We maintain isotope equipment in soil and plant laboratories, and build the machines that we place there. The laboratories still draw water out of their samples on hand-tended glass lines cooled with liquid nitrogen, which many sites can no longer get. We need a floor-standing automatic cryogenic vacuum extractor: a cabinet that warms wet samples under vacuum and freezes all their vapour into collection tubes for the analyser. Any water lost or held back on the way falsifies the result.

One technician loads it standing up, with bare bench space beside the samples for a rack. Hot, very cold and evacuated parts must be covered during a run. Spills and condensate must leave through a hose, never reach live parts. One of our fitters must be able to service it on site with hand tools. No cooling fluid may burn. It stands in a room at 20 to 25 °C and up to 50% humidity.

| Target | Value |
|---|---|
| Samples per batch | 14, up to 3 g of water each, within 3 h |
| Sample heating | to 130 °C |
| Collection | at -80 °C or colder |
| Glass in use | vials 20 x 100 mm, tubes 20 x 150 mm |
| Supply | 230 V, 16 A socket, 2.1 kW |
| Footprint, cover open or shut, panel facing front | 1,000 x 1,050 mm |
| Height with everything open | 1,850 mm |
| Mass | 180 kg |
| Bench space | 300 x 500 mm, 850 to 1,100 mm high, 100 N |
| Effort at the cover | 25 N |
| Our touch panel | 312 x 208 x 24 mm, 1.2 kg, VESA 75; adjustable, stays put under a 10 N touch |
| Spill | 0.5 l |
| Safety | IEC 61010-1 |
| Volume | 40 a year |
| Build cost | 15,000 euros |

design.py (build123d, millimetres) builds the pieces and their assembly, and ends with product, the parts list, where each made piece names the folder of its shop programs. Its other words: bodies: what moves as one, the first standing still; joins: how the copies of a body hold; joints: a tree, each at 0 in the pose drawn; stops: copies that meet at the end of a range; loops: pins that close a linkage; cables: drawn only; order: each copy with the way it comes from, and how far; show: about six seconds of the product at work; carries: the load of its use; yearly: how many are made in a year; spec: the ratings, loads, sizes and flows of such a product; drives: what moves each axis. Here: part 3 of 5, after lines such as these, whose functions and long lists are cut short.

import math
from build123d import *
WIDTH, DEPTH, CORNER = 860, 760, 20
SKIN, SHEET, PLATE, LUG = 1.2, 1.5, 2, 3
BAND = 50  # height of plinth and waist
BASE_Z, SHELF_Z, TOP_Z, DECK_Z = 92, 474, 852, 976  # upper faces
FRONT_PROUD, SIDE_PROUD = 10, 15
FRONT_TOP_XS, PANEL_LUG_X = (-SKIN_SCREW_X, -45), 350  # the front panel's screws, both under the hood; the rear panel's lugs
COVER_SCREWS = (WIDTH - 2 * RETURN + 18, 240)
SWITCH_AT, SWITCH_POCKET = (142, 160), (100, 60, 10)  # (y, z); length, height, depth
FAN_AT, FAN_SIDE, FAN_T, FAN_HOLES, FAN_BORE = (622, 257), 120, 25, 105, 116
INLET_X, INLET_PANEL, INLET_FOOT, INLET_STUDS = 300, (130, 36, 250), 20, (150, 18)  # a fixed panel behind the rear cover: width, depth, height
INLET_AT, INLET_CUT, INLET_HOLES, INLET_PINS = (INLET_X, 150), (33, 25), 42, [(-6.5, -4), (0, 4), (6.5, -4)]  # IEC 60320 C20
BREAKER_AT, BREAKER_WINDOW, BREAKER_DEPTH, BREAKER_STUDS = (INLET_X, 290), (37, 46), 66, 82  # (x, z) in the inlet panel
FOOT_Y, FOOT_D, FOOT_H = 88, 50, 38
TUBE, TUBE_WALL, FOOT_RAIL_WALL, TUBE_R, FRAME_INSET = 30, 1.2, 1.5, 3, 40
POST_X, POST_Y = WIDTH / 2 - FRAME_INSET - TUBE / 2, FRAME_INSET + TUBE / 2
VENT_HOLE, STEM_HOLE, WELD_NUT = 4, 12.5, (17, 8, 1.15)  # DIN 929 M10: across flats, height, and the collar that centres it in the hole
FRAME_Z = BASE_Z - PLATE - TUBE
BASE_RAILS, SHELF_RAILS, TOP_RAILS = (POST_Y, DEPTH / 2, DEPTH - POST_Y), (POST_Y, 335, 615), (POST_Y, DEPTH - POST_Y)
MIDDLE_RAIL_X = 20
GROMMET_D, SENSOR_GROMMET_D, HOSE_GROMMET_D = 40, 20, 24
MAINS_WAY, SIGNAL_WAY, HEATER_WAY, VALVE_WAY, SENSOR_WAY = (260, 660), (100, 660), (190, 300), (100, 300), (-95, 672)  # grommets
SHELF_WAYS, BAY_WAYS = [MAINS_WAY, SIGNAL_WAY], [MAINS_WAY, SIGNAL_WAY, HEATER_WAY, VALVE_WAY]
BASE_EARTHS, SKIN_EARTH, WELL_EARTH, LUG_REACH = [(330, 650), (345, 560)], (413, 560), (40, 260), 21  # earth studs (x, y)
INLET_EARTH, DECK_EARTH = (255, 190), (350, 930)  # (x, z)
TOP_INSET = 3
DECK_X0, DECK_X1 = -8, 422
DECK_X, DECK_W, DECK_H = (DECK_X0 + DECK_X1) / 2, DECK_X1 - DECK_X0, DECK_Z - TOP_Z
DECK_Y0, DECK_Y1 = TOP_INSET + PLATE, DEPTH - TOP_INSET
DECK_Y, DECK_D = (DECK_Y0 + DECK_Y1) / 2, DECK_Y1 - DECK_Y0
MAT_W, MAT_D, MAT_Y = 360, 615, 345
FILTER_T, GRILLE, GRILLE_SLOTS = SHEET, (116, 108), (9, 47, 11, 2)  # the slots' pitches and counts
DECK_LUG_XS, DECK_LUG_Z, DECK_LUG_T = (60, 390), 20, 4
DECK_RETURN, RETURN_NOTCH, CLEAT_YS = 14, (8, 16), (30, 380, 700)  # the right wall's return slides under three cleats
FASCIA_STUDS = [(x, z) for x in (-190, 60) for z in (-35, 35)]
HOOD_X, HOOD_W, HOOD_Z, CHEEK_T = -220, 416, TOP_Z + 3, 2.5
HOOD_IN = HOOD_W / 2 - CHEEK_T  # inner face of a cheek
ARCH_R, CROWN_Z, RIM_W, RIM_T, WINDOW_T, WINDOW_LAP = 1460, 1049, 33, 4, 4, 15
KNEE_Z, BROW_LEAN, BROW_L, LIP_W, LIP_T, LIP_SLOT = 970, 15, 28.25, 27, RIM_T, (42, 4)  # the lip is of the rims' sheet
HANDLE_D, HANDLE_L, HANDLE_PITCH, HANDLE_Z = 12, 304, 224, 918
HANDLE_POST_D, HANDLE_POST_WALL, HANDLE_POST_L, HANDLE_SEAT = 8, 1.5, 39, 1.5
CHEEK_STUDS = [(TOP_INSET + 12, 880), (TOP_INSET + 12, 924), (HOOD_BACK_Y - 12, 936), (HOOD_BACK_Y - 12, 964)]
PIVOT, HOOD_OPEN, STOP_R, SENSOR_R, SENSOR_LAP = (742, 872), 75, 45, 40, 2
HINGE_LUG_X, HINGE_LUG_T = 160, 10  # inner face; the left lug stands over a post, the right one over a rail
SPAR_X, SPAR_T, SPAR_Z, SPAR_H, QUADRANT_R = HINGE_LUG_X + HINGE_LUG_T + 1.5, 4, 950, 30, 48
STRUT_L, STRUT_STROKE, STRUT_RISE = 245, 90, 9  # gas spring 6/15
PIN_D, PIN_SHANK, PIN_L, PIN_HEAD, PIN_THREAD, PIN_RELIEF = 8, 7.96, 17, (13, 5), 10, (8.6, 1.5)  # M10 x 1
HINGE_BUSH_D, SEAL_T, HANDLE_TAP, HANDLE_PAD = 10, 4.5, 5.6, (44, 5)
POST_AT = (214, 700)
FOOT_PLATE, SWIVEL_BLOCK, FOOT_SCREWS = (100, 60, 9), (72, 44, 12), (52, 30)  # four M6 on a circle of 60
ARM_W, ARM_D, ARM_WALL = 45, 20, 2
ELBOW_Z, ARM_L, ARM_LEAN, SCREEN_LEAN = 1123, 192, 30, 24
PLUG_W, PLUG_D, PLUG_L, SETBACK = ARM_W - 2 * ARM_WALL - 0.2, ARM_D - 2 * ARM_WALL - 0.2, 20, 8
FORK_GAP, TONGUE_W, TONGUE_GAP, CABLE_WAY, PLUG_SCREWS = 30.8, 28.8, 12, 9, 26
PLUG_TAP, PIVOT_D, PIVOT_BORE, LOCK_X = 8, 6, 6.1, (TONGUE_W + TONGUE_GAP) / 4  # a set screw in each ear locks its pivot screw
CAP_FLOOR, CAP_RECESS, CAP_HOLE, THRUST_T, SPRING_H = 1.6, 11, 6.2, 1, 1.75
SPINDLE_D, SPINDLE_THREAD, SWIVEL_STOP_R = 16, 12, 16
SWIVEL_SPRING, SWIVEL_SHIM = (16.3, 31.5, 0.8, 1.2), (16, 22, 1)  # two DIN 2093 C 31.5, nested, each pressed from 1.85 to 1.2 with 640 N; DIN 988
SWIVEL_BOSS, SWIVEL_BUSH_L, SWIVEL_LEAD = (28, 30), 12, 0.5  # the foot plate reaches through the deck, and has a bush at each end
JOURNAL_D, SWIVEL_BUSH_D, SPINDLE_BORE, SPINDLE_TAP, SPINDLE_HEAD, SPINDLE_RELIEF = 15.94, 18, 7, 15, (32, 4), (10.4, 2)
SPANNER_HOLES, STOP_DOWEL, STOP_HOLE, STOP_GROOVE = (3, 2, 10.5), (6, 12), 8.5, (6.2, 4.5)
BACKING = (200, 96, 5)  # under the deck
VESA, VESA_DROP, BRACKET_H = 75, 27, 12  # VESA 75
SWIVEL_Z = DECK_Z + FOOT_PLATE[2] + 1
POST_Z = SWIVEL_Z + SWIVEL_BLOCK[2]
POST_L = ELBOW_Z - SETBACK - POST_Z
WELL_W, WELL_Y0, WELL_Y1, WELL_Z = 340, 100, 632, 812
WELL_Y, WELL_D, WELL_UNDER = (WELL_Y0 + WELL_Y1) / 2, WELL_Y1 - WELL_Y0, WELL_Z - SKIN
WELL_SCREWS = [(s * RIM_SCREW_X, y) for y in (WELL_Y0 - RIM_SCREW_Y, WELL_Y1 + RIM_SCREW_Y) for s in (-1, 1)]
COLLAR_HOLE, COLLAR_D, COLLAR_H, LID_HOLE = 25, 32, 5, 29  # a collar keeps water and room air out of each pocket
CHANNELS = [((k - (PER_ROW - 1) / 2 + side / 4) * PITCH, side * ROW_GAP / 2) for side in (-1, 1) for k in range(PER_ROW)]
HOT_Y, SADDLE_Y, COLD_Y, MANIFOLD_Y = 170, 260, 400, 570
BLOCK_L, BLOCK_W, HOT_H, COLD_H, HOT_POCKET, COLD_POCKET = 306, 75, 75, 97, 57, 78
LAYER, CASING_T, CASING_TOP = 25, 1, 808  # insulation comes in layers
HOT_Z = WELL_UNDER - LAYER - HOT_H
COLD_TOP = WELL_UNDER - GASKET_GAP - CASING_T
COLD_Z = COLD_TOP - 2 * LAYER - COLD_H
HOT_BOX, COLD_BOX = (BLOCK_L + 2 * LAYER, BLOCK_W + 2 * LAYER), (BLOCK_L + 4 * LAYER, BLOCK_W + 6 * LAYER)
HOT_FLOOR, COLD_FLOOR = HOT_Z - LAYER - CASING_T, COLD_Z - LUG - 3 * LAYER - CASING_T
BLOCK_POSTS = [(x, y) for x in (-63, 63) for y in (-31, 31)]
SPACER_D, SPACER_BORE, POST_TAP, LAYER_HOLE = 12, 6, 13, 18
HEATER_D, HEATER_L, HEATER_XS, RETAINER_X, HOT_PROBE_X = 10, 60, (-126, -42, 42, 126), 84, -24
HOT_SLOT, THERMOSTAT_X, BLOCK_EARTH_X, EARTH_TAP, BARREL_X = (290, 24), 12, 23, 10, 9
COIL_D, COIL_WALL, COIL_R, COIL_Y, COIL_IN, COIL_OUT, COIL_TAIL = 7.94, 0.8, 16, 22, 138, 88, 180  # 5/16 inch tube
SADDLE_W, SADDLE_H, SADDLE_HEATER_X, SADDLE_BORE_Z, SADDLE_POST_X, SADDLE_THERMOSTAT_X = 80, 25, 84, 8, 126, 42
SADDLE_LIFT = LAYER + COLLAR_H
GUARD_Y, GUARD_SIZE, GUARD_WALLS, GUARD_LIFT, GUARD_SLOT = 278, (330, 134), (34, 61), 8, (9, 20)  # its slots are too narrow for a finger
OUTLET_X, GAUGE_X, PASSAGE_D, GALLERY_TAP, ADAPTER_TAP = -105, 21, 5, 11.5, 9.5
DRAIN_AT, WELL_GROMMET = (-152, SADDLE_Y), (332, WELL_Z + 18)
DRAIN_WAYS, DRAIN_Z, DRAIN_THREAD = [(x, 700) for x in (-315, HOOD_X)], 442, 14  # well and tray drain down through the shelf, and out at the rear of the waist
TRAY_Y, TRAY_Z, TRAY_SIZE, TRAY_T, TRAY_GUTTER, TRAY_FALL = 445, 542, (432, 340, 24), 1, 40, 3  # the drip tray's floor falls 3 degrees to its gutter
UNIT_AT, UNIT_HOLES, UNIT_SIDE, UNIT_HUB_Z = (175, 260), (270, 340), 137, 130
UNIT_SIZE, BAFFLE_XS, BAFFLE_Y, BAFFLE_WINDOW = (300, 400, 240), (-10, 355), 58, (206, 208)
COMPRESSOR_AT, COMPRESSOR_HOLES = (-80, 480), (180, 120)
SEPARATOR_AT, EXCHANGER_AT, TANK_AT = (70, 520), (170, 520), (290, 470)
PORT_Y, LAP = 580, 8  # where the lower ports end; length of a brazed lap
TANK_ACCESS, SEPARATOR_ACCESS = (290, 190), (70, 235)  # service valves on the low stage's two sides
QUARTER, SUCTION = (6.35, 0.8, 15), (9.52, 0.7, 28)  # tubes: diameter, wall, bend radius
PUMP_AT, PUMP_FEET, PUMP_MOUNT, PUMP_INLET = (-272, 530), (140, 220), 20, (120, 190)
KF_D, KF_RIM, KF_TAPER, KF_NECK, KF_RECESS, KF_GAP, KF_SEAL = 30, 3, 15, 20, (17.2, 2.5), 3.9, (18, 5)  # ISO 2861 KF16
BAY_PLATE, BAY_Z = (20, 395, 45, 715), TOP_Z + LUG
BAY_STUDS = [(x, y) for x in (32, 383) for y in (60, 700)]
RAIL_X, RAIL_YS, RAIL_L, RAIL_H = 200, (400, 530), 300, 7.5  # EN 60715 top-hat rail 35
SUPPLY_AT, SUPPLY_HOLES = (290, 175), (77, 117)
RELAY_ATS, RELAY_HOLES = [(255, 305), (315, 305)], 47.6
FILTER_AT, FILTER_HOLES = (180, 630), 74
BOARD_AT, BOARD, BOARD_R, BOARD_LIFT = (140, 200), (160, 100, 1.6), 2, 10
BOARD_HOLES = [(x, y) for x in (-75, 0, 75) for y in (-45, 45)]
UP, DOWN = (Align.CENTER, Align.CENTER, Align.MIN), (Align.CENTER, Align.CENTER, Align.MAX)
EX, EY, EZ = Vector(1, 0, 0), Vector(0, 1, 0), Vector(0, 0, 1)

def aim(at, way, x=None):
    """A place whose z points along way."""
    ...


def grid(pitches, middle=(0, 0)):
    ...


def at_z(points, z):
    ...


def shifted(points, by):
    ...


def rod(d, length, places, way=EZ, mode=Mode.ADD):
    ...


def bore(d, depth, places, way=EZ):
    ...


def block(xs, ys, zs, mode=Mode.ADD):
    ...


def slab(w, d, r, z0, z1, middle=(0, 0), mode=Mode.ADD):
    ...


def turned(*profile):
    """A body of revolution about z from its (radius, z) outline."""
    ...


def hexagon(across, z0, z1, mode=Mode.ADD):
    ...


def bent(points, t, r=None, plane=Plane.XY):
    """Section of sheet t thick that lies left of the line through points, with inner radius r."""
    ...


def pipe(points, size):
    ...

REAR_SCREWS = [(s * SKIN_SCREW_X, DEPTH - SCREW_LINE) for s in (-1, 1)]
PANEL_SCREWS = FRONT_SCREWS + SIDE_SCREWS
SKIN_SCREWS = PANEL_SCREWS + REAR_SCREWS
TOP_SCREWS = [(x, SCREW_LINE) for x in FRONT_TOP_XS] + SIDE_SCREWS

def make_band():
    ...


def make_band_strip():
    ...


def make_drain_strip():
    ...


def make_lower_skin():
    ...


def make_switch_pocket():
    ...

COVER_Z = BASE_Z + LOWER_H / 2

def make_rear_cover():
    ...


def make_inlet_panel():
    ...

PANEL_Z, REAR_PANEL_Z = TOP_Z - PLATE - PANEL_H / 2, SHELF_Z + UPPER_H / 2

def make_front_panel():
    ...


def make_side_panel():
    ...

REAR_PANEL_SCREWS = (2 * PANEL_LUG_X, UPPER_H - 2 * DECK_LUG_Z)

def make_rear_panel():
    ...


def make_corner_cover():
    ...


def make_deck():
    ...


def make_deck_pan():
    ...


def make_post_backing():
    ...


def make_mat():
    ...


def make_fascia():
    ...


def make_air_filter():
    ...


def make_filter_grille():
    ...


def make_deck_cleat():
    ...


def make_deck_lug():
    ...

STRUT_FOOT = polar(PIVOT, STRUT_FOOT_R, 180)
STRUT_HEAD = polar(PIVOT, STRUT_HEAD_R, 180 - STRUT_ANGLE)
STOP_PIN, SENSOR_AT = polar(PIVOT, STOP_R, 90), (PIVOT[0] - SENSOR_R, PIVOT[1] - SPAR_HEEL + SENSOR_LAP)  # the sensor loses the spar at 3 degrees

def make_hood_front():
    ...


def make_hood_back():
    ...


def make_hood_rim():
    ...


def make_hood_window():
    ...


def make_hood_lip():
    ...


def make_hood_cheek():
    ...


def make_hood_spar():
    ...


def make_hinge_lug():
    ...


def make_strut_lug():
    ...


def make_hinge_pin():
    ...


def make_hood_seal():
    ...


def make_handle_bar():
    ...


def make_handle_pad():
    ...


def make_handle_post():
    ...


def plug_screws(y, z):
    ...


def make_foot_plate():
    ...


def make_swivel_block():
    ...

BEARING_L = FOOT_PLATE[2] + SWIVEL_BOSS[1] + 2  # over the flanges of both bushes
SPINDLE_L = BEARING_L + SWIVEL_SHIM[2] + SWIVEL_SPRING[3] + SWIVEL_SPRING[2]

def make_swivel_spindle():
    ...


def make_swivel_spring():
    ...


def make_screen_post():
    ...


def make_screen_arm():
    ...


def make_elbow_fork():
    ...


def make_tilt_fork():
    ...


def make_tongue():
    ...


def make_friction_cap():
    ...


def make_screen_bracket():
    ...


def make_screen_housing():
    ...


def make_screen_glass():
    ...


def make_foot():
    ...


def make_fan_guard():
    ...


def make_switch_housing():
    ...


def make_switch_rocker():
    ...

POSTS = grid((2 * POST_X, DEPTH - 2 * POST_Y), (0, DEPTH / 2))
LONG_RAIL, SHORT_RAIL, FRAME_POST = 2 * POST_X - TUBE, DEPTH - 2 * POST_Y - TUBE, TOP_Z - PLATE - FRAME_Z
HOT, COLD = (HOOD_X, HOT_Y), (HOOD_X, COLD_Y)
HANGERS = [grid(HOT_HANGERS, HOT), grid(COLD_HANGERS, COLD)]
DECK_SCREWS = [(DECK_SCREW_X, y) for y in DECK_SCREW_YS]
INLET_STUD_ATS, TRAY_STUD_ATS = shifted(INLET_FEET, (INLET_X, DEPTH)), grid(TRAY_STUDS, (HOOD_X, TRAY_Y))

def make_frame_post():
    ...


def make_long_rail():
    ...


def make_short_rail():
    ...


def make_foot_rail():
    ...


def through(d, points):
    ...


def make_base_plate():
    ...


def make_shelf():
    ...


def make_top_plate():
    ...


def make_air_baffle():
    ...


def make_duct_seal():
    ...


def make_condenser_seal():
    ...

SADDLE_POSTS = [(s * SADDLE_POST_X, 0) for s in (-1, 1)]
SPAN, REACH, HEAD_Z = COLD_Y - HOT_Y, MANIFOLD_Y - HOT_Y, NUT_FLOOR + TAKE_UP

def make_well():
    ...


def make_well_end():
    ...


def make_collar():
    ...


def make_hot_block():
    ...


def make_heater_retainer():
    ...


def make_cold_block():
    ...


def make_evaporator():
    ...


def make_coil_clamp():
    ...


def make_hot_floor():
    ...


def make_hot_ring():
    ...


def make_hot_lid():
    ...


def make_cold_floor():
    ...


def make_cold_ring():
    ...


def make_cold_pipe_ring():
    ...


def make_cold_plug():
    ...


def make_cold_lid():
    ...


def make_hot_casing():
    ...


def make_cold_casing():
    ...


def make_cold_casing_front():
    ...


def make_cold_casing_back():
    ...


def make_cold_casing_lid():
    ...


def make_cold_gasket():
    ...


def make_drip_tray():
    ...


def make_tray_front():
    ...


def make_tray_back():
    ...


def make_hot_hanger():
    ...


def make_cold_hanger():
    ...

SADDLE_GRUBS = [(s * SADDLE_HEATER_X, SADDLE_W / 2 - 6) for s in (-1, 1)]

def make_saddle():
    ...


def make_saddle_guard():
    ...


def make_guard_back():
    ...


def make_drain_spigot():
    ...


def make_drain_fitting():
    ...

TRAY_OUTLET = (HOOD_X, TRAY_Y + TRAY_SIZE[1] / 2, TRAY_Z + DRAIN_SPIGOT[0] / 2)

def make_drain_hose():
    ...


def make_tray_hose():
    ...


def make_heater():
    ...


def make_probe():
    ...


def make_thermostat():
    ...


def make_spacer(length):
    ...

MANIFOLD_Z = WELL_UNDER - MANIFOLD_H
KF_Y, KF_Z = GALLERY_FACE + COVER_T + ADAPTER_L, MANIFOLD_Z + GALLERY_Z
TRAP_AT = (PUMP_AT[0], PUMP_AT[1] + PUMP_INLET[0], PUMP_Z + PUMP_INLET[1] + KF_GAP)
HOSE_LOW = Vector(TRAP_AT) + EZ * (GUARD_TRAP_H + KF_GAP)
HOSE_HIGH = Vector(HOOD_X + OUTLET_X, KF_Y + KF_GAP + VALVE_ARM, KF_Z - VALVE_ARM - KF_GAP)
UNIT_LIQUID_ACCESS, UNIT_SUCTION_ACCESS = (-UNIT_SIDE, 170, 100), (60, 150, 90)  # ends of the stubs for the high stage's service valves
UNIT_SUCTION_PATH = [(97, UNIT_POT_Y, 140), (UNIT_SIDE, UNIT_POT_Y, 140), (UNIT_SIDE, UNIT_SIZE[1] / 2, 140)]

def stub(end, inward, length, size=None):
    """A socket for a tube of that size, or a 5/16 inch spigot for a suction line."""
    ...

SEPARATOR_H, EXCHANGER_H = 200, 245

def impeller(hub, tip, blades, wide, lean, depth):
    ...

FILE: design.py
def make_unit_liquid_line():
    with BuildPart() as line:
        pipe([(-110, -140, 80), (-UNIT_SIDE, -140, 80), (-UNIT_SIDE, UNIT_SIZE[1] / 2, 80)], (COIL_D, 0, 12))
        rod(20, 90, [(-UNIT_SIDE, -18, 80)], EY)  # its drier
        stub(UNIT_LIQUID_ACCESS, -EZ, 18, QUARTER)
    return line.part


def make_unit_suction():
    with BuildPart() as line:
        pipe(UNIT_SUCTION_PATH, (COIL_D, COIL_WALL, SUCTION[2]))
    return line.part


def make_fan_frame():
    with BuildPart() as frame:
        slab(FAN_SIDE, FAN_SIDE, 6, 0, FAN_T)
        bore(FAN_BORE, FAN_T, [(0, 0, 0)])
        Cylinder(21, 3.4, align=UP)
        with PolarLocations(0, 2, angular_range=180):
            Box(FAN_BORE + 2, 4.4, 3.4, align=UP)
        Cylinder(4, 18, align=UP)
        bore(4.3, FAN_T, at_z(grid((FAN_HOLES, FAN_HOLES)), 0))
    return frame.part


def make_fan_rotor():
    with BuildPart() as rotor:
        impeller(21, FAN_BORE / 2 - 1.5, 7, 26, 40, 20)
        bore(8.1, 15, [(0, 0, -10)])
    return rotor.part


# ---------------------------------------------------------------- electrical bay

RAIL_SCREWS = [(RAIL_X + s * (RAIL_L / 2 - 12), y) for y in RAIL_YS for s in (-1, 1)]
RELAY_SCREWS = [(x, y + s * RELAY_HOLES / 2) for x, y in RELAY_ATS for s in (-1, 1)]
FILTER_SCREWS = [(FILTER_AT[0], FILTER_AT[1] + s * FILTER_HOLES / 2) for s in (-1, 1)]
DEVICE_L, DEVICE_STEP = 90, 44


def make_electrical_plate():
    x0, x1, y0, y1 = BAY_PLATE
    with BuildPart() as plate:
        slab(x1 - x0, y1 - y0, 4, -LUG, 0, ((x0 + x1) / 2, (y0 + y1) / 2))
        through(6, BAY_STUDS)
        through(5.4, RAIL_SCREWS + RELAY_SCREWS + FILTER_SCREWS)
        through(3.4, grid(SUPPLY_HOLES, SUPPLY_AT))
        through(4.2, shifted(BOARD_HOLES, BOARD_AT))
        through(GROMMET_D, BAY_WAYS)
    return plate.part


def make_din_rail():
    with BuildPart() as rail:
        extrude(bent([(-17.5, RAIL_H - 1), (-13.5, RAIL_H - 1), (-13.5, 0), (13.5, 0), (13.5, RAIL_H - 1), (17.5, RAIL_H - 1)], 1, 0.5, Plane.YZ), amount=RAIL_L / 2, both=True)
        bore(4.5, 1, [(s * (RAIL_L / 2 - 12), 0, 0) for s in (-1, 1)])
    return rail.part


def make_rail_device(wide, high, poles):
    """Control gear that snaps onto the 35 mm rail, with a row of screw terminals on each shoulder."""
    end = DEVICE_L / 2
    half = [(17.6, RAIL_H), (17.6, RAIL_H - 1), (17, RAIL_H - 1), (17.6, 3), (19, 3), (19, RAIL_H), (end, RAIL_H), (end, DEVICE_STEP), (22.5, DEVICE_STEP), (22.5, high)]
    with BuildPart() as device:
        with BuildSketch(Plane.YZ):
            Polygon(*half, *[(-y, z) for y, z in half[::-1]], align=None)
        extrude(amount=wide / 2, both=True)
        rod(min(6, wide / poles - 2), 1, [((k + 0.5 - poles / 2) * wide / poles, s * (end - 10), DEVICE_STEP) for k in range(poles) for s in (-1, 1)])
        block((4 - wide / 2, wide / 2 - 4), (-12, 12), (high - 1, high), Mode.SUBTRACT)
    return device.part


def make_circuit_breaker():
    high = BREAKER_DEPTH + 10
    with BuildPart() as breaker:
        add(make_rail_device(BREAKER_WINDOW[0] - 1, high, 2))
        block((-12, 2), (0, 8), (high - 1, high + 8))  # lever
        rod(7, 3, [(8.5, -5, high - 1)])  # test button
    return breaker.part


def make_breaker_bracket():
    crown, foot, t = 30, BREAKER_STUDS / 2 + 9, 1
    low, high = RAIL_H - t, BREAKER_DEPTH - t
    with BuildPart() as bracket:  # its crown is a rail EN 60715, 35 x 1
        extrude(bent([(-foot, high), (-crown, high), (-crown, low), (crown, low), (crown, high), (foot, high)], t, plane=Plane.XZ), amount=17.5, both=True)
        bore(4.5, t, [(s * BREAKER_STUDS / 2, 0, high) for s in (-1, 1)])
    return bracket.part


def make_power_supply():
    with BuildPart() as supply:
        Box(97, 159, 30, align=UP)
        block((-40, 40), (66, 80), (16, 30), Mode.SUBTRACT)  # its terminals
        with Locations((0, -8, 30)):
            with GridLocations(12, 44, 7, 3):
                Box(4, 34, 2, mode=Mode.SUBTRACT)
        bore(3, 4, at_z(grid(SUPPLY_HOLES), 0))
    return supply.part


def make_solid_state_relay():
    with BuildPart() as relay:
        slab(45, 60, 2, 0, 23)
        for s in (-1, 1):
            block((-5, 5), (s * 18, s * 30), (3, 23), Mode.SUBTRACT)
            bore(4.5, 3, [(0, s * RELAY_HOLES / 2, 0)])
        rod(8, 2, at_z(grid((28, 46)), 23))
    return relay.part


def make_line_filter():
    with BuildPart() as choke:
        slab(50, 62, 4, 0, 36)
        slab(20, FILTER_HOLES + 12, 5, 0, 1)
        bore(4.5, 1, [(0, s * FILTER_HOLES / 2, 0) for s in (-1, 1)])
    return choke.part


def make_valve_board():
    with BuildPart() as board:
        slab(*BOARD[:2], BOARD_R, 0, BOARD[2])
        bore(3.2, BOARD[2], at_z(BOARD_HOLES, 0))
    return board.part


def make_mains_inlet():
    with BuildPart() as inlet:
        slab(54, 32, 6, 0, 3)
        slab(INLET_CUT[0] - 0.4, INLET_CUT[1] - 0.4, 2, -18, 0)
        slab(29, 21, 3, -14, 3, mode=Mode.SUBTRACT)
        for x, y in INLET_PINS:
            block((x - 2.5, x + 2.5), (y - 1, y + 1), (-24, 0))
        bore(3.4, 3, [(s * INLET_HOLES / 2, 0, 0) for s in (-1, 1)])
    return inlet.part


def make_hood_sensor():
    with BuildPart() as sensor:
        turned((0, 0), (4, 0), (4, 30), (3, 32), (0, 32))
    return sensor.part


# ---------------------------------------------------------------- standard parts

BUTTON_HEADS = {3: (5.7, 1.65, 2), 4: (7.6, 2.2, 2.5), 5: (9.5, 2.75, 3), 6: (10.5, 3.3, 4)}  # ISO 7380: across, high, key
CAP_HEADS = {3: (5.5, 2.5), 4: (7, 3), 5: (8.5, 4), 6: (10, 5), 8: (13, 6)}  # ISO 4762: across, key
NUTS = {3: (5.5, 2.4), 4: (7, 3.2), 5: (8, 4.7), 6: (10, 5.2), 8: (13, 6.8), 10: (16, 8.4)}  # ISO 4032: across flats, high
LOCK_NUTS = {4: (6.6, 5), 6: (9.4, 7), 8: (12.2, 9.2)}  # ISO 10511: collar, high
CLINCH_NUTS = {4: (7.9, 5.4), 5: (8.7, 6.4)}  # body, shank


def make_button_screw(d, length):
    across, high, key = BUTTON_HEADS[d]
    with BuildPart() as screw:
        with BuildSketch(Plane.XZ):
            with BuildLine():
                Polyline((0.7 * key, high), (0, high), (0, -length), (d / 2, -length), (d / 2, 0), (across / 2, 0), (across / 2, 0.15 * high))
                RadiusArc((across / 2, 0.15 * high), (0.7 * key, high), -0.6 * across)
            make_face()
        revolve(axis=Axis.Z)
        hexagon(key, high / 2, high, Mode.SUBTRACT)
    return screw.part


def make_cap_screw(d, length):
    across, key = CAP_HEADS[d]
    with BuildPart() as screw:
        turned((0, -length), (d / 2, -length), (d / 2, 0), (across / 2, 0), (across / 2, 0.9 * d), (across / 2 - 0.1 * d, d), (0, d))
        hexagon(key, 0.45 * d, d, Mode.SUBTRACT)
    return screw.part


def make_nut(d, size=None):
    across, high = size or NUTS[d]
    with BuildPart() as nut:
        hexagon(across, 0, high)
        bore(d, high, [(0, 0, 0)])
    return nut.part


def make_weld_nut():
    across, high, collar = WELD_NUT
    with BuildPart() as nut:
        hexagon(across, 0, high - collar)
        rod(STEM_HOLE - 0.1, collar, [(0, 0, 0)], -EZ)
        bore(10, high, [(0, 0, -collar)])
    return nut.part


def make_lock_nut(d):
    (across, high), (collar, top) = NUTS[d], LOCK_NUTS[d]
    with BuildPart() as nut:
        hexagon(across, 0, high)
        turned((0, high), (collar / 2, high), (0.42 * collar, top), (0, top))
        bore(d, top, [(0, 0, 0)])
    return nut.part


def make_clinch_nut(d):
    body, shank = CLINCH_NUTS[d]
    with BuildPart() as nut:
        turned((d / 2, -0.9), (shank / 2, -0.9), (shank / 2, 0), (body / 2, 0), (body / 2, 2), (d / 2, 2))
    return nut.part


def make_washer(hole, across, high):
    with BuildPart() as washer:
        turned((hole / 2, 0), (across / 2, 0), (across / 2, high), (hole / 2, high))
    return washer.part


def make_dowel(d, length):
    with BuildPart() as dowel:
        Cylinder(d / 2, length, align=UP)
        chamfer(dowel.edges().group_by(Axis.Z)[-1], 0.1 * d)
    return dowel.part


def make_grub_screw():
    with BuildPart() as grub:
        Cylinder(2, 8, align=DOWN)
        hexagon(2, -2, 0, Mode.SUBTRACT)
    return grub.part


def make_locking_screw():
    with BuildPart() as grub:  # its brass tip stands on z = 0
        turned((0, 0), (0.95, 0), (0.95, 0.9), (2, 0.9), (2, 5), (0, 5))
        hexagon(2, 3.5, 5, Mode.SUBTRACT)
    return grub.part


def make_weld_stud():
    with BuildPart() as stud:
        turned((0, 0), (2.75, 0), (2.75, 1), (2, 1), (2, 10), (0, 10))
    return stud.part


def make_ring_terminal():
    with BuildPart() as terminal:
        rod(10, 0.8, [(0, 0, 0)])
        block((0, 11), (-2.5, 2.5), (0, 0.8))
        rod(6, LUG_REACH - 10, [(10, 0, 3)], EX)
        bore(5.3, 0.8, [(0, 0, 0)])
        bore(4, 8, [(LUG_REACH, 0, 3)], -EX)
    return terminal.part


def make_bent_terminal():
    with BuildPart() as terminal:
        rod(10, 0.8, [(0, 0, 0)])
        block((0, 7), (-2.5, 2.5), (0, 0.8))
        block((6.2, 7), (-2.5, 2.5), (0, 8))
        rod(5.4, 9, [(BARREL_X, 0, 7)])
        bore(5.3, 0.8, [(0, 0, 0)])
        bore(4, 8, [(BARREL_X, 0, 8)])
    return terminal.part


def make_bush(hole, across, length, collar):
    with BuildPart() as bush:
        turned((hole / 2, 1 - length), (across / 2, 1 - length), (across / 2, 0), (collar / 2, 0), (collar / 2, 1), (hole / 2, 1))
    return bush.part


def make_o_ring(hole, cord):
    with BuildPart() as seal:
        Torus((hole + cord) / 2, cord / 2)
    return seal.part


def make_grommet(hole, inside, t):
    lip = hole / 2 + min(2, hole / 12)
    with BuildPart() as grommet:
        turned((inside / 2, 2), (lip, 2), (lip, 0), (hole / 2, 0), (hole / 2, -t), (lip, -t), (lip, -t - 2), (inside / 2, -t - 2))
    return grommet.part


def make_buffer():
    with BuildPart() as buffer:
        turned((0, 0), (5, 0), (4.2, -3), (0, -3))
    return buffer.part


STRUT_FITTED = math.dist(STRUT_HEAD, STRUT_FOOT)


def strut_socket(way):
    """A ball socket about the origin, its shank along x."""
    rod(13, 8, [(0, 0, -2.4)])
    rod(8, 11, [(way * 5, 0, 0)], EX * way)
    Sphere(4.1, mode=Mode.SUBTRACT)


def make_strut_stud():
    with BuildPart() as stud:
        hexagon(8, 0, 3)
        turned((0, -10), (3, -10), (3, 0), (2.1, 0), (2.1, STRUT_RISE), (0, STRUT_RISE))
        with Locations((0, 0, STRUT_RISE)):
            Sphere(4)
    return stud.part


def make_strut_tube():
    with BuildPart() as tube:
        rod(15, 120, [(16, 0, 0)], EX)
        fillet(tube.edges().filter_by(GeomType.CIRCLE), 2)
        bore(6.1, 114, [(136, 0, 0)], -EX)
        strut_socket(1)
    return tube.part


def make_strut_rod():
    with BuildPart() as piston:
        rod(6, STRUT_L - STRUT_STROKE - 38, [(-16, 0, 0)], -EX)
        strut_socket(-1)
    return piston.part


# ---------------------------------------------------------------- places

HOOD = Pos(HOOD_X, 0, 0)
FRONT_FACE, RIGHT_FACE, REAR_FACE, LEFT_FACE = (-EY, EX), (EX, EY), (EY, -EX), (-EX, -EY)  # outward, and to the right as seen
SWITCH = aim((WIDTH / 2 - SKIN - SWITCH_POCKET[2], *SWITCH_AT), *RIGHT_FACE)
FAN = aim((WIDTH / 2, *FAN_AT), *RIGHT_FACE)
FASCIA = aim((DECK_X, DECK_Y0, DECK_Z - DECK_H / 2), *FRONT_FACE)
SWIVEL = Pos(*POST_AT, SWIVEL_Z)
ELBOW = Pos(*POST_AT, ELBOW_Z)
ARM = ELBOW * Rot(ARM_LEAN, 0, 0)
ARM_END = ARM * Pos(0, 0, ARM_L)
TILT_BEND = 90 - SCREEN_LEAN - ARM_LEAN
HEAD = ARM_END * Rot(TILT_BEND, 0, 0)
BRACKET = HEAD * Pos(0, 0, SETBACK + PLUG_L)
SCREEN = BRACKET * Pos(0, 0, BRACKET_H)
FLIP = Rot(0, 180, 0)

HANDLE_Y = TOP_INSET - HANDLE_POST_L - HANDLE_D / 2 + HANDLE_SEAT
FEET = [(s * POST_X, y) for s in (-1, 1) for y in (FOOT_Y, DEPTH - FOOT_Y)]
CORNERS = [Location((x, y, SHELF_Z), (0, 0, turn)) for x, y, turn in ((-WIDTH / 2, 0, 0), (WIDTH / 2, 0, 90), (WIDTH / 2, DEPTH, 180), (-WIDTH / 2, DEPTH, 270))]
BROW = Location((HOOD_X, TOP_INSET, KNEE_Z), (90 - BROW_LEAN, 0, 0)) * Pos(0, LIP_W / 2 + 1, -SHEET - LIP_T)
SIDES = (-1, 1)
ALONG_X, ALONG_Y = (EX, EY), (EY, -EX)  # a rail's axis, and its side; the vent hole then looks down
BASE_RAIL_Z, SHELF_RAIL_Z, TOP_RAIL_Z = (z - PLATE - TUBE / 2 for z in (BASE_Z, SHELF_Z, TOP_Z))
LONG_RAILS = [(0, y, z) for ys, z in ((BASE_RAILS, BASE_RAIL_Z), (SHELF_RAILS, SHELF_RAIL_Z), (TOP_RAILS, TOP_RAIL_Z)) for y in ys]
SHORT_RAILS = [(x, DEPTH / 2, z) for x, z in ((-POST_X, SHELF_RAIL_Z), (POST_X, SHELF_RAIL_Z), (MIDDLE_RAIL_X, TOP_RAIL_Z), (POST_X, TOP_RAIL_Z))]
PANELS = [aim((0, -FRONT_PROUD, PANEL_Z), *FRONT_FACE), aim((-WIDTH / 2 - SIDE_PROUD, DEPTH / 2, PANEL_Z), *LEFT_FACE), aim((WIDTH / 2 + SIDE_PROUD, DEPTH / 2, PANEL_Z), *RIGHT_FACE), aim((0, DEPTH, REAR_PANEL_Z), *REAR_FACE)]
COVER_FIXINGS = grid(COVER_SCREWS, (0, COVER_Z))
FAN_FIXINGS = [FAN * Pos(x, y) for x, y in grid((FAN_HOLES, FAN_HOLES))]
INLET = aim((INLET_X, DEPTH, INLET_AT[1]), *REAR_FACE)
INLET_FIXINGS = [INLET * Pos(s * INLET_HOLES / 2, 0) for s in SIDES]
BREAKER_Y = DEPTH - SKIN - BREAKER_DEPTH
BREAKER = aim((INLET_X, BREAKER_Y, BREAKER_AT[1]), *REAR_FACE)
BREAKER_FIXINGS = [BREAKER * Pos(s * BREAKER_STUDS / 2, 0, BREAKER_DEPTH) * FLIP for s in SIDES]
EARTH_STUDS = [  # place, sheet, and the way its terminals point from the lowest up
    (Pos(*BASE_EARTHS[0], BASE_Z), PLATE, (180, -90)),
    (aim((INLET_EARTH[0], DEPTH - SKIN, INLET_EARTH[1]), -EY, EX), SKIN, (0, -90)),
    (Pos(*BASE_EARTHS[1], BASE_Z), PLATE, (-90,)),
    (Pos(*SKIN_EARTH, BASE_Z + SKIN), SKIN, (-90,)),
    (aim((HOOD_X + WELL_EARTH[0], WELL_EARTH[1], WELL_UNDER), -EZ, EX), SKIN, (0,)),
    (aim((DECK_EARTH[0], DECK_Y1 - SHEET, DECK_EARTH[1]), -EY, EX), SHEET, (180,)),
]
EARTH_LUGS = [stud * Location((0, 0, 0.6 + 0.8 * k), (0, 0, turn)) for stud, _, turns in EARTH_STUDS for k, turn in enumerate(turns)]
PANEL_LUGS = [aim((s * PANEL_LUG_X, DEPTH - SKIN, z), -EY, EX * up) for z, up in ((SHELF_Z, 1), (TOP_Z - PLATE, -1)) for s in SIDES]
REAR_PANEL_FIXINGS = [aim((x, DEPTH, z), EY) for x, z in grid(REAR_PANEL_SCREWS, (0, REAR_PANEL_Z))]
HOT_BLOCK, COLD_BLOCK = Pos(*HOT, HOT_Z), Pos(*COLD, COLD_Z)
BLOCK_EARTH = HOT_BLOCK * aim((BLOCK_EARTH_X, 0, 0), -EZ, EX)
TRAY = Pos(HOOD_X, TRAY_Y, TRAY_Z)
SADDLE = Pos(HOOD_X, SADDLE_Y, WELL_Z + SADDLE_LIFT)
SADDLE_POST_ATS, GUARD_Z = shifted(SADDLE_POSTS, (HOOD_X, SADDLE_Y)), WELL_Z + SADDLE_LIFT + SADDLE_H + GUARD_LIFT + SHEET
THERMOSTATS = [HOT_BLOCK, SADDLE * aim((SADDLE_THERMOSTAT_X, SADDLE_W / 2, SADDLE_BORE_Z), -EY, EX)]
MANIFOLD = Pos(HOOD_X, MANIFOLD_Y, MANIFOLD_Z)
BRIDGES = [Pos(HOOD_X + x, HOT_Y + y, WELL_Z + COLLAR_H) for x, y in CHANNELS]
HEADS = [bridge * Pos(0, y) for bridge in BRIDGES for y in (0, SPAN)]
DRAINS, OUTLETS = [Pos(HOOD_X + DRAIN_AT[0], DRAIN_AT[1], WELL_Z), aim(TRAY_OUTLET, -EY)], [aim((x, DEPTH, DRAIN_Z), *REAR_FACE) for x, _ in DRAIN_WAYS]
KF_JOINTS = [aim((HOOD_X + OUTLET_X, KF_Y, KF_Z), EY, -EX), aim((HOOD_X + GAUGE_X, KF_Y, KF_Z), EY, EX), aim(Vector(TRAP_AT) - EZ * KF_GAP, EZ, EY), aim(HOSE_LOW - EZ * KF_GAP, EZ, EY), aim(HOSE_HIGH, EZ, EY)]
KF_MIDDLES = [joint * Pos(0, 0, KF_GAP / 2) for joint in KF_JOINTS]
UNIT = Pos(*UNIT_AT, SHELF_Z)
ACCESS_STUBS = [*[aim((x, PORT_Y, z), EY) for x, z in (TANK_ACCESS, SEPARATOR_ACCESS)], UNIT * Pos(UNIT_LIQUID_ACCESS), UNIT * aim(UNIT_SUCTION_ACCESS, EY)]
UNIT_HUB = (UNIT_AT[0], UNIT_AT[1] - UNIT_SIZE[1] / 2 + 100, SHELF_Z + UNIT_HUB_Z)
PUMP_MOUNTS, COMPRESSOR_FEET = grid(PUMP_FEET, PUMP_AT), grid(COMPRESSOR_HOLES, COMPRESSOR_AT)
BOARD_POSTS, BOARD_Z = shifted(BOARD_HOLES, BOARD_AT), TOP_Z + BOARD_LIFT
BALL_X = SPAR_X - STRUT_RISE
STRUT_WAY = Vector(0, STRUT_FOOT[0] - STRUT_HEAD[0], STRUT_FOOT[1] - STRUT_HEAD[1]).normalized()
HOOD_PINS = [(s, at) for s in SIDES for at in (PIVOT, STOP_PIN)]
KNUCKLE_SIDES = [joint * aim((0, 0, 0), EX * s) for joint in (ELBOW, ARM_END) for s in SIDES]
KNUCKLES = [ELBOW, ARM * FLIP, ARM_END, HEAD * FLIP]
TUBE_ENDS = [tube * Pos(0, 0, z) for tube, length in ((Pos(*POST_AT, POST_Z), POST_L), (ARM * Pos(0, 0, SETBACK), ARM_L - 2 * SETBACK)) for z in (PLUG_L / 2, length - PLUG_L / 2)]


def hood_side(s, x, at, way=1):
    """A place on the hood's side s, x from its middle, with z outward (or inward)."""
    return aim((HOOD_X + s * x, *at), EX * s * way)


def facing_up(points, z):
    return [Pos(x, y, z) for x, y in points]


def facing_down(points, z):
    return [Pos(x, y, z) * FLIP for x, y in points]


def each(places, piece):
    return [place * piece for place in places]


if __name__ == "__main__":
    m5x10, m4x8, m4_nut, m8_lock_nut, toothed4, toothed5 = make_button_screw(5, 10), make_button_screw(4, 8), make_nut(4), make_lock_nut(8), make_washer(4.3, 8, 0.5), make_washer(5.3, 10, 0.6)
    clinch4, clinch5, stud4, m6x12, m6_nut = make_clinch_nut(4), make_clinch_nut(5), make_dowel(4, 10), make_cap_screw(6, 12), make_nut(6)
    assembly = Compound(children=[
        *each(facing_up(POSTS, FRAME_Z + FRAME_POST / 2), make_frame_post()),  # Frame post
        *each([aim(at, *ALONG_X) for at in LONG_RAILS], make_long_rail()),  # Long rail
        *each([aim(at, *ALONG_Y) for at in SHORT_RAILS], make_short_rail()),  # Short rail
        *each([aim((s * POST_X, DEPTH / 2, BASE_RAIL_Z), *ALONG_Y) for s in SIDES], make_foot_rail()),  # Foot rail
        Pos(0, 0, BASE_Z) * make_base_plate(),  # Base plate-1
        Pos(0, 0, SHELF_Z) * make_shelf(),  # Shelf-1
        Pos(0, 0, TOP_Z) * make_top_plate(),  # Top plate-1
        Pos(0, 0, SHELF_Z) * make_air_baffle(),  # Air baffle-1
        aim((UNIT_AT[0], BAFFLE_Y, SHELF_Z + UNIT_HUB_Z), *REAR_FACE) * make_condenser_seal(),  # Condenser seal-1
        *each(CORNERS, make_corner_cover()),  # Corner cover
        *each([HOOD * Pos(s * (HINGE_LUG_X + HINGE_LUG_T / 2), 0, 0) for s in SIDES], make_hinge_lug()),  # Hinge lug
        *each([HOOD * Pos(s * (SPAR_X + LUG / 2), 0, 0) for s in SIDES], make_strut_lug()),  # Strut lug
        *each([aim((x, DECK_Y1 - SHEET, TOP_Z), *FRONT_FACE) for x in DECK_LUG_XS], make_deck_lug()),  # Deck lug
        *each([aim((DECK_X1 - DECK_RETURN, y, TOP_Z), *FRONT_FACE) for y in CLEAT_YS], make_deck_cleat()),  # Deck cleat
        *each(PANEL_LUGS, make_deck_lug()),  # Panel lug
        *each(facing_down(FEET, FRAME_Z), make_weld_nut()),  # Weld nut
        *each(facing_down(FEET, FRAME_Z - WELD_NUT[1] + WELD_NUT[2]), make_nut(10)),  # Foot nut
        *each(facing_up(FEET, 0), make_foot()),  # Foot
        *each(facing_up(BAY_STUDS, TOP_Z - PLATE), stud4),  # Frame stud
        *each(facing_up(BAY_STUDS, BAY_Z), m4_nut),  # Stud nut
        *each([stud * Pos(0, 0, -t) for stud, t, _ in EARTH_STUDS], make_dowel(5, 12)),  # Earth stud
        *each([stud for stud, *_ in EARTH_STUDS], toothed5),  # Earth lock washer
        *each(EARTH_LUGS, make_ring_terminal()),  # Earth lug
        *each([stud * Pos(0, 0, 0.6 + 0.8 * len(turns)) for stud, _, turns in EARTH_STUDS], make_nut(5)),  # Earth nut
        *each(facing_down(shifted(WELL_SCREWS, (HOOD_X, 0)) + DECK_SCREWS, TOP_Z - PLATE), clinch4),  # Top plate nut
        *each(facing_up(REAR_SCREWS, BASE_Z), clinch5),  # Base plate nut
        *each(facing_up(REAR_SCREWS, SHELF_Z), clinch5),  # Shelf nut
        *each(facing_up(SHELF_WAYS, SHELF_Z), make_grommet(GROMMET_D, 32, PLATE)),  # Shelf grommet
        Pos(*SENSOR_WAY, TOP_Z) * make_grommet(SENSOR_GROMMET_D, 15, PLATE),  # Sensor grommet-1
        *each(facing_up(DRAIN_WAYS, SHELF_Z), make_grommet(HOSE_GROMMET_D, 16, PLATE)),  # Drain grommet
        # skin
        *each([Pos(0, 0, z - PLATE - BAND) for z in (BASE_Z, SHELF_Z)], make_band()),  # Band
        Pos(0, 0, BASE_Z - PLATE - BAND) * make_band_strip(),  # Band strip-1
        Pos(0, 0, SHELF_Z - PLATE - BAND) * make_drain_strip(),  # Drain strip-1
        *each(facing_down(SKIN_SCREWS, BASE_Z - PLATE - SKIN), m5x10),  # Plinth screw
        *each(facing_down(REAR_SCREWS, SHELF_Z - PLATE - SKIN), m5x10),  # Waist screw
        *each(facing_up(PANEL_SCREWS, SHELF_Z), m6x12),  # Peg screw
        *each(facing_down(PANEL_SCREWS, SHELF_Z - PLATE - SKIN), m6_nut),  # Peg nut
        Pos(0, 0, BASE_Z) * make_lower_skin(),  # Lower skin-1
        *each(facing_up(PANEL_SCREWS, BASE_Z + SKIN), clinch5),  # Skin nut
        SWITCH * make_switch_pocket(),  # Switch pocket-1
        SWITCH * Pos(0, 0, SKIN) * make_switch_housing(),  # Main switch-1
        SWITCH * Pos(0, 0, SKIN) * make_switch_rocker(),  # Switch rocker-1
        FAN * make_fan_guard(),  # Fan guard-1
        FAN * Pos(0, 0, -SKIN) * FLIP * make_fan_frame(),  # Bay fan-1
        FAN * Pos(0, 0, -SKIN - 14) * FLIP * make_fan_rotor(),  # Bay fan rotor-1
        *each([place * Pos(0, 0, 3) for place in FAN_FIXINGS], make_button_screw(4, 35)),  # Fan screw
        *each([place * Pos(0, 0, -SKIN - FAN_T) * FLIP for place in FAN_FIXINGS], make_lock_nut(4)),  # Fan nut
        aim((0, DEPTH + SKIN, COVER_Z), *REAR_FACE) * make_rear_cover(),  # Rear cover-1
        *each([aim((x, DEPTH - SKIN, z), -EY) for x, z in COVER_FIXINGS], clinch4),  # Cover nut
        *each([aim((x, DEPTH + SKIN, z), EY) for x, z in COVER_FIXINGS], toothed4),  # Cover lock washer
        *each([aim((x, DEPTH + SKIN + 0.5, z), EY) for x, z in COVER_FIXINGS], m4x8),  # Cover screw
        Pos(INLET_X, DEPTH, BASE_Z) * make_inlet_panel(),  # Inlet panel-1
        *each(facing_up(INLET_STUD_ATS, BASE_Z - PLATE), stud4),  # Inlet panel stud
        *each(facing_up(INLET_STUD_ATS, BASE_Z + SKIN), m4_nut),  # Inlet panel nut
        INLET * make_mains_inlet(),  # Mains inlet-1
        *each([place * Pos(0, 0, 3) for place in INLET_FIXINGS], make_button_screw(3, 8)),  # Inlet screw
        *each([place * Pos(0, 0, -SKIN) * FLIP for place in INLET_FIXINGS], make_nut(3)),  # Inlet nut
        BREAKER * make_circuit_breaker(),  # Circuit breaker-1
        BREAKER * make_breaker_bracket(),  # Breaker bracket-1
        *each([place * Pos(0, 0, -SKIN) for place in BREAKER_FIXINGS], stud4),  # Breaker stud
        *each([place * Pos(0, 0, 1) for place in BREAKER_FIXINGS], m4_nut),  # Breaker nut
        PANELS[0] * make_front_panel(),  # Front panel-1
        *each([aim((x, SKIN - FRONT_PROUD, PANEL_Z), *REAR_FACE) for x in BAFFLE_XS], make_duct_seal()),  # Duct seal
        *each(PANELS[1:3], make_side_panel()),  # Side panel
        PANELS[3] * make_rear_panel(),  # Rear panel-1
        *each(REAR_PANEL_FIXINGS, toothed4),  # Rear panel lock washer
        *each([place * Pos(0, 0, 0.5) for place in REAR_PANEL_FIXINGS], m4x8),  # Rear panel screw
        *each(facing_down(TOP_SCREWS, TOP_Z - PLATE - SKIN), clinch5),  # Panel nut
        *each(facing_up(TOP_SCREWS, TOP_Z), toothed5),  # Panel lock washer
        *each(facing_up(TOP_SCREWS, TOP_Z + 0.6), m5x10),  # Panel screw
        # deck
        Pos(DECK_X, DECK_Y, DECK_Z) * make_deck(),  # Deck-1
        Pos(DECK_X, DECK_Y, DECK_Z - SHEET) * make_deck_pan(),  # Deck pan-1
        Pos(DECK_X, MAT_Y, DECK_Z - SHEET) * make_mat(),  # Mat-1
        FASCIA * make_fascia(),  # Fascia-1
        FASCIA * Pos(DECK_W / 2 - 59.5, 50.5 - DECK_H / 2, -FILTER_T) * make_air_filter(),  # Air filter-1
        FASCIA * Pos(DECK_W / 2 - 4 - GRILLE[0] / 2, 2 + (GRILLE[1] - DECK_H) / 2, -SHEET - SKIN) * make_filter_grille(),  # Filter grille-1
        *each([FASCIA * place for place in facing_down(FASCIA_STUDS, 0)], make_weld_stud()),  # Fascia stud
        *each([FASCIA * place for place in facing_down(FASCIA_STUDS, -SHEET)], m4_nut),  # Fascia nut
        *each(facing_up(DECK_SCREWS, TOP_Z + SHEET) + [aim((x, DECK_Y1, TOP_Z + DECK_LUG_Z), EY) for x in DECK_LUG_XS], m4x8),  # Deck screw
        # screen post
        Pos(*POST_AT, DECK_Z) * make_foot_plate(),  # Foot plate-1
        Pos(*POST_AT, DECK_Z - 2 * SHEET) * make_post_backing(),  # Post backing-1
        *each(facing_down(grid(FOOT_SCREWS, POST_AT), DECK_Z - 2 * SHEET - BACKING[2]), make_button_screw(6, 16)),  # Foot plate screw
        *each([SWIVEL * Pos(0, 0, -1), SWIVEL * Pos(0, 0, 1 - BEARING_L) * FLIP], make_bush(SPINDLE_D, SWIVEL_BUSH_D, SWIVEL_BUSH_L, 24)),  # Swivel bush
        SWIVEL * Pos(0, 0, -BEARING_L - SWIVEL_SHIM[2]) * make_washer(*SWIVEL_SHIM),  # Swivel shim-1
        *each([SWIVEL * Pos(0, 0, k * SWIVEL_SPRING[2] - SPINDLE_L) for k in (1, 0)], make_swivel_spring()),  # Swivel spring
        Pos(*POST_AT, SWIVEL_Z - SPINDLE_L) * make_swivel_spindle(),  # Swivel spindle-1
        SWIVEL * make_swivel_block(),  # Swivel block-1
        SWIVEL * Pos(0, SWIVEL_STOP_R, STOP_HOLE - 0.5 - STOP_DOWEL[1]) * make_dowel(*STOP_DOWEL),  # Swivel stop-1
        Pos(*POST_AT, POST_Z) * make_screen_post(),  # Screen post-1
        ELBOW * make_elbow_fork(),  # Elbow fork-1
        *each(KNUCKLES[1:3], make_tongue()),  # Tongue
        ARM * Pos(0, 0, SETBACK) * make_screen_arm(),  # Screen arm-1
        *each([end * aim(at, EY) for end in TUBE_ENDS for at in plug_screws(ARM_D / 2, 0)], m4x8),  # Plug screw
        HEAD * FLIP * make_tilt_fork(),  # Tilt fork-1
        *each([place * Pos(0, 0, -SETBACK - PLUG_L - 3) for place in KNUCKLES], make_washer(7, CABLE_WAY + 0.3, PLUG_L + 3)),  # Cable bush
        *each([side * Pos(0, 0, TONGUE_W / 2) for side in KNUCKLE_SIDES], make_washer(6.2, 15, (FORK_GAP - TONGUE_W) / 2)),  # Friction washer
        *each([side * Pos(0, 0, PLUG_W / 2) for side in KNUCKLE_SIDES], make_washer(6.2, 15, THRUST_T)),  # Thrust washer
        *each([side * Pos(0, 0, PLUG_W / 2 + THRUST_T) for side in KNUCKLE_SIDES], make_washer(6.4, 14, SPRING_H)),  # Disc spring
        *each([side * Pos(0, 0, PLUG_W / 2 + THRUST_T + SPRING_H) for side in KNUCKLE_SIDES], make_friction_cap()),  # Friction cap
        *each([side * Pos(0, 0, PLUG_W / 2 + THRUST_T + SPRING_H + CAP_FLOOR) for side in KNUCKLE_SIDES], make_button_screw(PIVOT_D, 20)),  # Pivot screw
        *each([end * aim((s * LOCK_X, PIVOT_D / 2, 0), EY) for end in (ARM, ARM_END) for s in SIDES], make_locking_screw()),  # Pivot set screw
        BRACKET * make_screen_bracket(),  # Screen bracket-1
        *each([BRACKET * Pos(at) for at in plug_screws(0, SHEET)], m4x8),  # Bracket screw
        SCREEN * make_screen_housing(),  # Touch panel-1
        SCREEN * make_screen_glass(),  # Touch panel glass-1
        *each([SCREEN * place for place in facing_down(grid((VESA, VESA)), -SHEET)], m4x8),  # Vesa screw
        # hood
        HOOD * make_hood_front(),  # Hood front-1
        HOOD * make_hood_back(),  # Hood back-1
        *each([HOOD * Pos(s * (SPAR_X + SPAR_T / 2), 0, 0) for s in SIDES], make_hood_spar()),  # Hood spar
        *each([HOOD * Pos(s * (HOOD_W - RIM_W) / 2, 0, 0) for s in SIDES], make_hood_rim()),  # Hood rim
        HOOD * make_hood_window(),  # Hood window-1
        BROW * make_hood_lip(),  # Hood lip-1
        *each([HOOD * Pos(s * (HOOD_W - CHEEK_T) / 2, 0, 0) for s in SIDES], make_hood_cheek()),  # Hood cheek
        *each([hood_side(s, HOOD_W / 2, at, -1) for s in SIDES for at in CHEEK_STUDS], stud4),  # Cheek stud
        *each([hood_side(s, HOOD_IN - SHEET, at, -1) for s in SIDES for at in CHEEK_STUDS], m4_nut),  # Cheek nut
        aim((HOOD_X, HANDLE_Y, HANDLE_Z), EY, EX) * make_handle_bar(),  # Handle bar-1
        *each([aim((HOOD_X + s * HANDLE_PITCH / 2, TOP_INSET, HANDLE_Z), -EY) for s in SIDES], make_handle_post()),  # Handle post
        *each([aim((HOOD_X + s * HANDLE_PITCH / 2, TOP_INSET + SHEET, HANDLE_Z), EY) for s in SIDES], make_handle_pad()),  # Handle pad
        *each([aim((HOOD_X + s * HANDLE_PITCH / 2, TOP_INSET + SHEET + HANDLE_PAD[1], HANDLE_Z), EY) for s in SIDES], make_cap_screw(4, 50)),  # Handle screw
        *each([hood_side(s, SPAR_X, PIVOT, -1) for s in SIDES], make_bush(PIN_D, HINGE_BUSH_D, 5, 15)),  # Hinge bush
        *each([hood_side(s, HINGE_LUG_X, at) for s, at in HOOD_PINS], make_hinge_pin()),  # Hinge pin
        *each([hood_side(s, SPAR_X, at, -1) for s in SIDES for at in (STRUT_HEAD, STRUT_FOOT)], make_strut_stud()),  # Gas spring stud
        *each([aim((HOOD_X + s * BALL_X, *STRUT_HEAD), EX * -s, STRUT_WAY) for s in SIDES], make_strut_tube()),  # Gas spring tube
        *each([aim((HOOD_X + s * BALL_X, *STRUT_FOOT), EX * -s, STRUT_WAY) for s in SIDES], make_strut_rod()),  # Gas spring rod
        *each([hood_side(s, SPAR_X + t, at) for s in SIDES for t, at in ((SPAR_T, STRUT_HEAD), (LUG, STRUT_FOOT))], m6_nut),  # Gas spring nut
        hood_side(1, SPAR_X - 1, SENSOR_AT, -1) * make_hood_sensor(),  # Hood sensor-1
        aim((HOOD_X + HINGE_LUG_X, *SENSOR_AT), -EX, EY) * make_nut(8, (13, 4)),  # Sensor nut-1
        Pos(HOOD_X, TOP_INSET + 8.5, TOP_Z) * make_hood_seal(),  # Hood seal-1
        *each(facing_down([(HOOD_X + s * 168, TOP_INSET + 4) for s in SIDES], TOP_Z), make_buffer()),  # Hood buffer
        # hot block
        HOT_BLOCK * make_hot_block(),  # Hot block-1
        *each([HOT_BLOCK * Pos(x, 0) for x in HEATER_XS], make_heater()),  # Cartridge heater
        *each([HOT_BLOCK * Pos(s * RETAINER_X, 0, -SHEET) for s in SIDES], make_heater_retainer()),  # Heater retainer
        *each([HOT_BLOCK * Pos(s * RETAINER_X, 0, -SHEET) * FLIP for s in SIDES], m4x8),  # Retainer screw
        THERMOSTATS[0] * make_thermostat(),  # Thermostat-1
        *each([place * Pos(s * THERMOSTAT_X, 0, -0.8) * FLIP for place in THERMOSTATS for s in SIDES], make_cap_screw(3, 6)),  # Thermostat screw
        *each([HOT_BLOCK * Pos(HOT_PROBE_X, 0), COLD_BLOCK, SADDLE * aim((0, SADDLE_W / 2, SADDLE_BORE_Z), -EY), Pos(*EXCHANGER_AT, BASE_Z + EXCHANGER_H) * FLIP], make_probe()),  # Temperature probe
        BLOCK_EARTH * toothed5,  # Block lock washer-1
        BLOCK_EARTH * Pos(0, 0, 0.6) * make_bent_terminal(),  # Block earth lug-1
        BLOCK_EARTH * Pos(0, 0, 1.4) * make_washer(5.1, 9.2, 1.2),  # Block spring washer-1
        BLOCK_EARTH * Pos(0, 0, 2.6) * make_cap_screw(5, 10),  # Block earth screw-1
        *each(facing_up(shifted(BLOCK_POSTS, HOT), HOT_Z - LAYER), make_spacer(LAYER)),  # Ceramic spacer
        HOT_BLOCK * Pos(0, 0, -LAYER) * make_hot_floor(),  # Hot insulation floor-1
        *each([HOT_BLOCK * Pos(0, 0, k * LAYER) for k in range(3)], make_hot_ring()),  # Hot insulation ring
        HOT_BLOCK * Pos(0, 0, HOT_H) * make_hot_lid(),  # Hot insulation lid-1
        Pos(*HOT, HOT_FLOOR) * make_hot_casing(),  # Hot casing-1
        *each(facing_up(HANGERS[0], HOT_FLOOR + CASING_T), make_hot_hanger()),  # Hot hanger
        *each(facing_down(shifted(BLOCK_POSTS, HOT), HOT_FLOOR), make_cap_screw(5, 35)),  # Spacer screw
        # cold block
        COLD_BLOCK * make_cold_block(),  # Cold block-1
        COLD_BLOCK * make_evaporator(),  # Evaporator-1
        COLD_BLOCK * Pos(0, 0, -LUG) * make_coil_clamp(),  # Coil clamp-1
        *each(facing_up(shifted(BLOCK_POSTS, COLD), COLD_FLOOR + CASING_T), make_spacer(3 * LAYER)),  # Cold post
        *each([COLD_BLOCK * Pos(0, 0, -LUG - k * LAYER) for k in (3, 2, 1)], make_cold_floor()),  # Cold foam floor
        COLD_BLOCK * Pos(0, 0, -LUG) * make_cold_pipe_ring(),  # Cold foam pipe ring-1
        COLD_BLOCK * Pos(0, 0, -LUG) * make_cold_plug(),  # Cold foam plug-1
        *each([COLD_BLOCK * Pos(0, 0, k * LAYER - LUG) for k in (1, 2, 3)], make_cold_ring()),  # Cold foam ring
        *each([COLD_BLOCK * Pos(0, 0, COLD_H + k * LAYER) for k in (0, 1)], make_cold_lid()),  # Cold foam lid
        Pos(*COLD, COLD_FLOOR) * make_cold_casing(),  # Cold casing-1
        Location((HOOD_X, COLD_Y - COLD_BOX[1] / 2, COLD_FLOOR), (0, 0, 180)) * make_cold_casing_front(),  # Cold casing front-1
        Pos(HOOD_X, COLD_Y + COLD_BOX[1] / 2, COLD_FLOOR) * make_cold_casing_back(),  # Cold casing back-1
        Pos(*COLD, COLD_TOP) * make_cold_casing_lid(),  # Cold casing lid-1
        Pos(*COLD, COLD_TOP + CASING_T) * make_cold_gasket(),  # Cold gasket-1
        *each(facing_up(HANGERS[1], COLD_FLOOR + CASING_T), make_cold_hanger()),  # Cold hanger
        Pos(*COLD, COLD_FLOOR + CASING_T + 2) * make_washer(2.5, LAYER_HOLE, 60),  # Probe plug-1
        Pos(*COLD, COLD_FLOOR + CASING_T) * make_grommet(LAYER_HOLE, 2.5, CASING_T),  # Probe grommet-1
        *each(facing_down(shifted(BLOCK_POSTS, COLD), COLD_FLOOR), make_cap_screw(5, 90)),  # Cold post screw
        *each(facing_down(HANGERS[0], HOT_FLOOR) + facing_down(HANGERS[1], COLD_FLOOR) + facing_up(HANGERS[0] + HANGERS[1], WELL_Z), m5x10),  # Hanger screw
        TRAY * make_drip_tray(),  # Drip tray-1
        TRAY * Location((0, -TRAY_SIZE[1] / 2, 0), (0, 0, 180)) * make_tray_front(),  # Tray front-1
        TRAY * Pos(0, TRAY_SIZE[1] / 2) * make_tray_back(),  # Tray back-1
        DRAINS[1] * make_drain_spigot(),  # Tray spigot-1
        Location() * make_tray_hose(),  # Tray hose-1

        *each(facing_up(TRAY_STUD_ATS, SHELF_Z - PLATE), stud4),  # Tray stud
        *each(facing_up(TRAY_STUD_ATS, SHELF_Z + TRAY_T), m4_nut),  # Tray nut
        # well and manifold
        Pos(HOOD_X, WELL_Y, WELL_UNDER) * make_well(),  # Well-1
        *each([Location((HOOD_X, y, WELL_UNDER), (0, 0, turn)) for y, turn in ((WELL_Y0, 0), (WELL_Y1, 180))], make_well_end()),  # Well end
        *each([place * Pos(0, 0, -COLLAR_H) for place in HEADS], make_collar()),  # Wiper collar
        *each(facing_up(shifted(WELL_SCREWS, (HOOD_X, 0)), TOP_Z + SKIN), m4x8),  # Well screw
        aim((HOOD_X + WELL_W / 2, *WELL_GROMMET), EX) * make_grommet(18, 14, SKIN),  # Well grommet-1
        DRAINS[0] * make_drain_spigot(),  # Drain spigot-1
        *each(OUTLETS, make_drain_fitting()),  # Drain fitting
        *each([outlet * Pos(0, 0, -SKIN) * FLIP for outlet in OUTLETS], make_nut(DRAIN_THREAD, (19, 4))),  # Drain nut
        Location() * make_drain_hose(),  # Drain hose-1
        SADDLE * make_saddle(),  # Line heater saddle-1
        *each([SADDLE * aim((x, SADDLE_W / 2, SADDLE_BORE_Z), -EY) for x, _ in SADDLE_GRUBS], make_heater()),  # Saddle heater
        THERMOSTATS[1] * make_thermostat(),  # Saddle thermostat-1
        *each(facing_up(SADDLE_POST_ATS, WELL_Z), make_spacer(SADDLE_LIFT)),  # Saddle spacer
        *each(facing_down(SADDLE_POST_ATS, WELL_UNDER), make_cap_screw(5, 40)),  # Saddle screw
        Pos(HOOD_X, GUARD_Y, GUARD_Z) * make_saddle_guard(),  # Saddle guard-1
        Pos(HOOD_X, GUARD_Y, GUARD_Z) * make_guard_back(),  # Guard back-1
        *each(facing_down(SADDLE_POST_ATS, GUARD_Z - SHEET), make_spacer(GUARD_LIFT)),  # Guard spacer
        *each(facing_up(SADDLE_POST_ATS, GUARD_Z), make_button_screw(5, 20)),  # Guard screw
        *each([SADDLE * place for place in facing_up(SADDLE_GRUBS, SADDLE_BORE_Z + HEATER_D / 2 - 0.02 + 8)], make_grub_screw()),  # Heater set screw
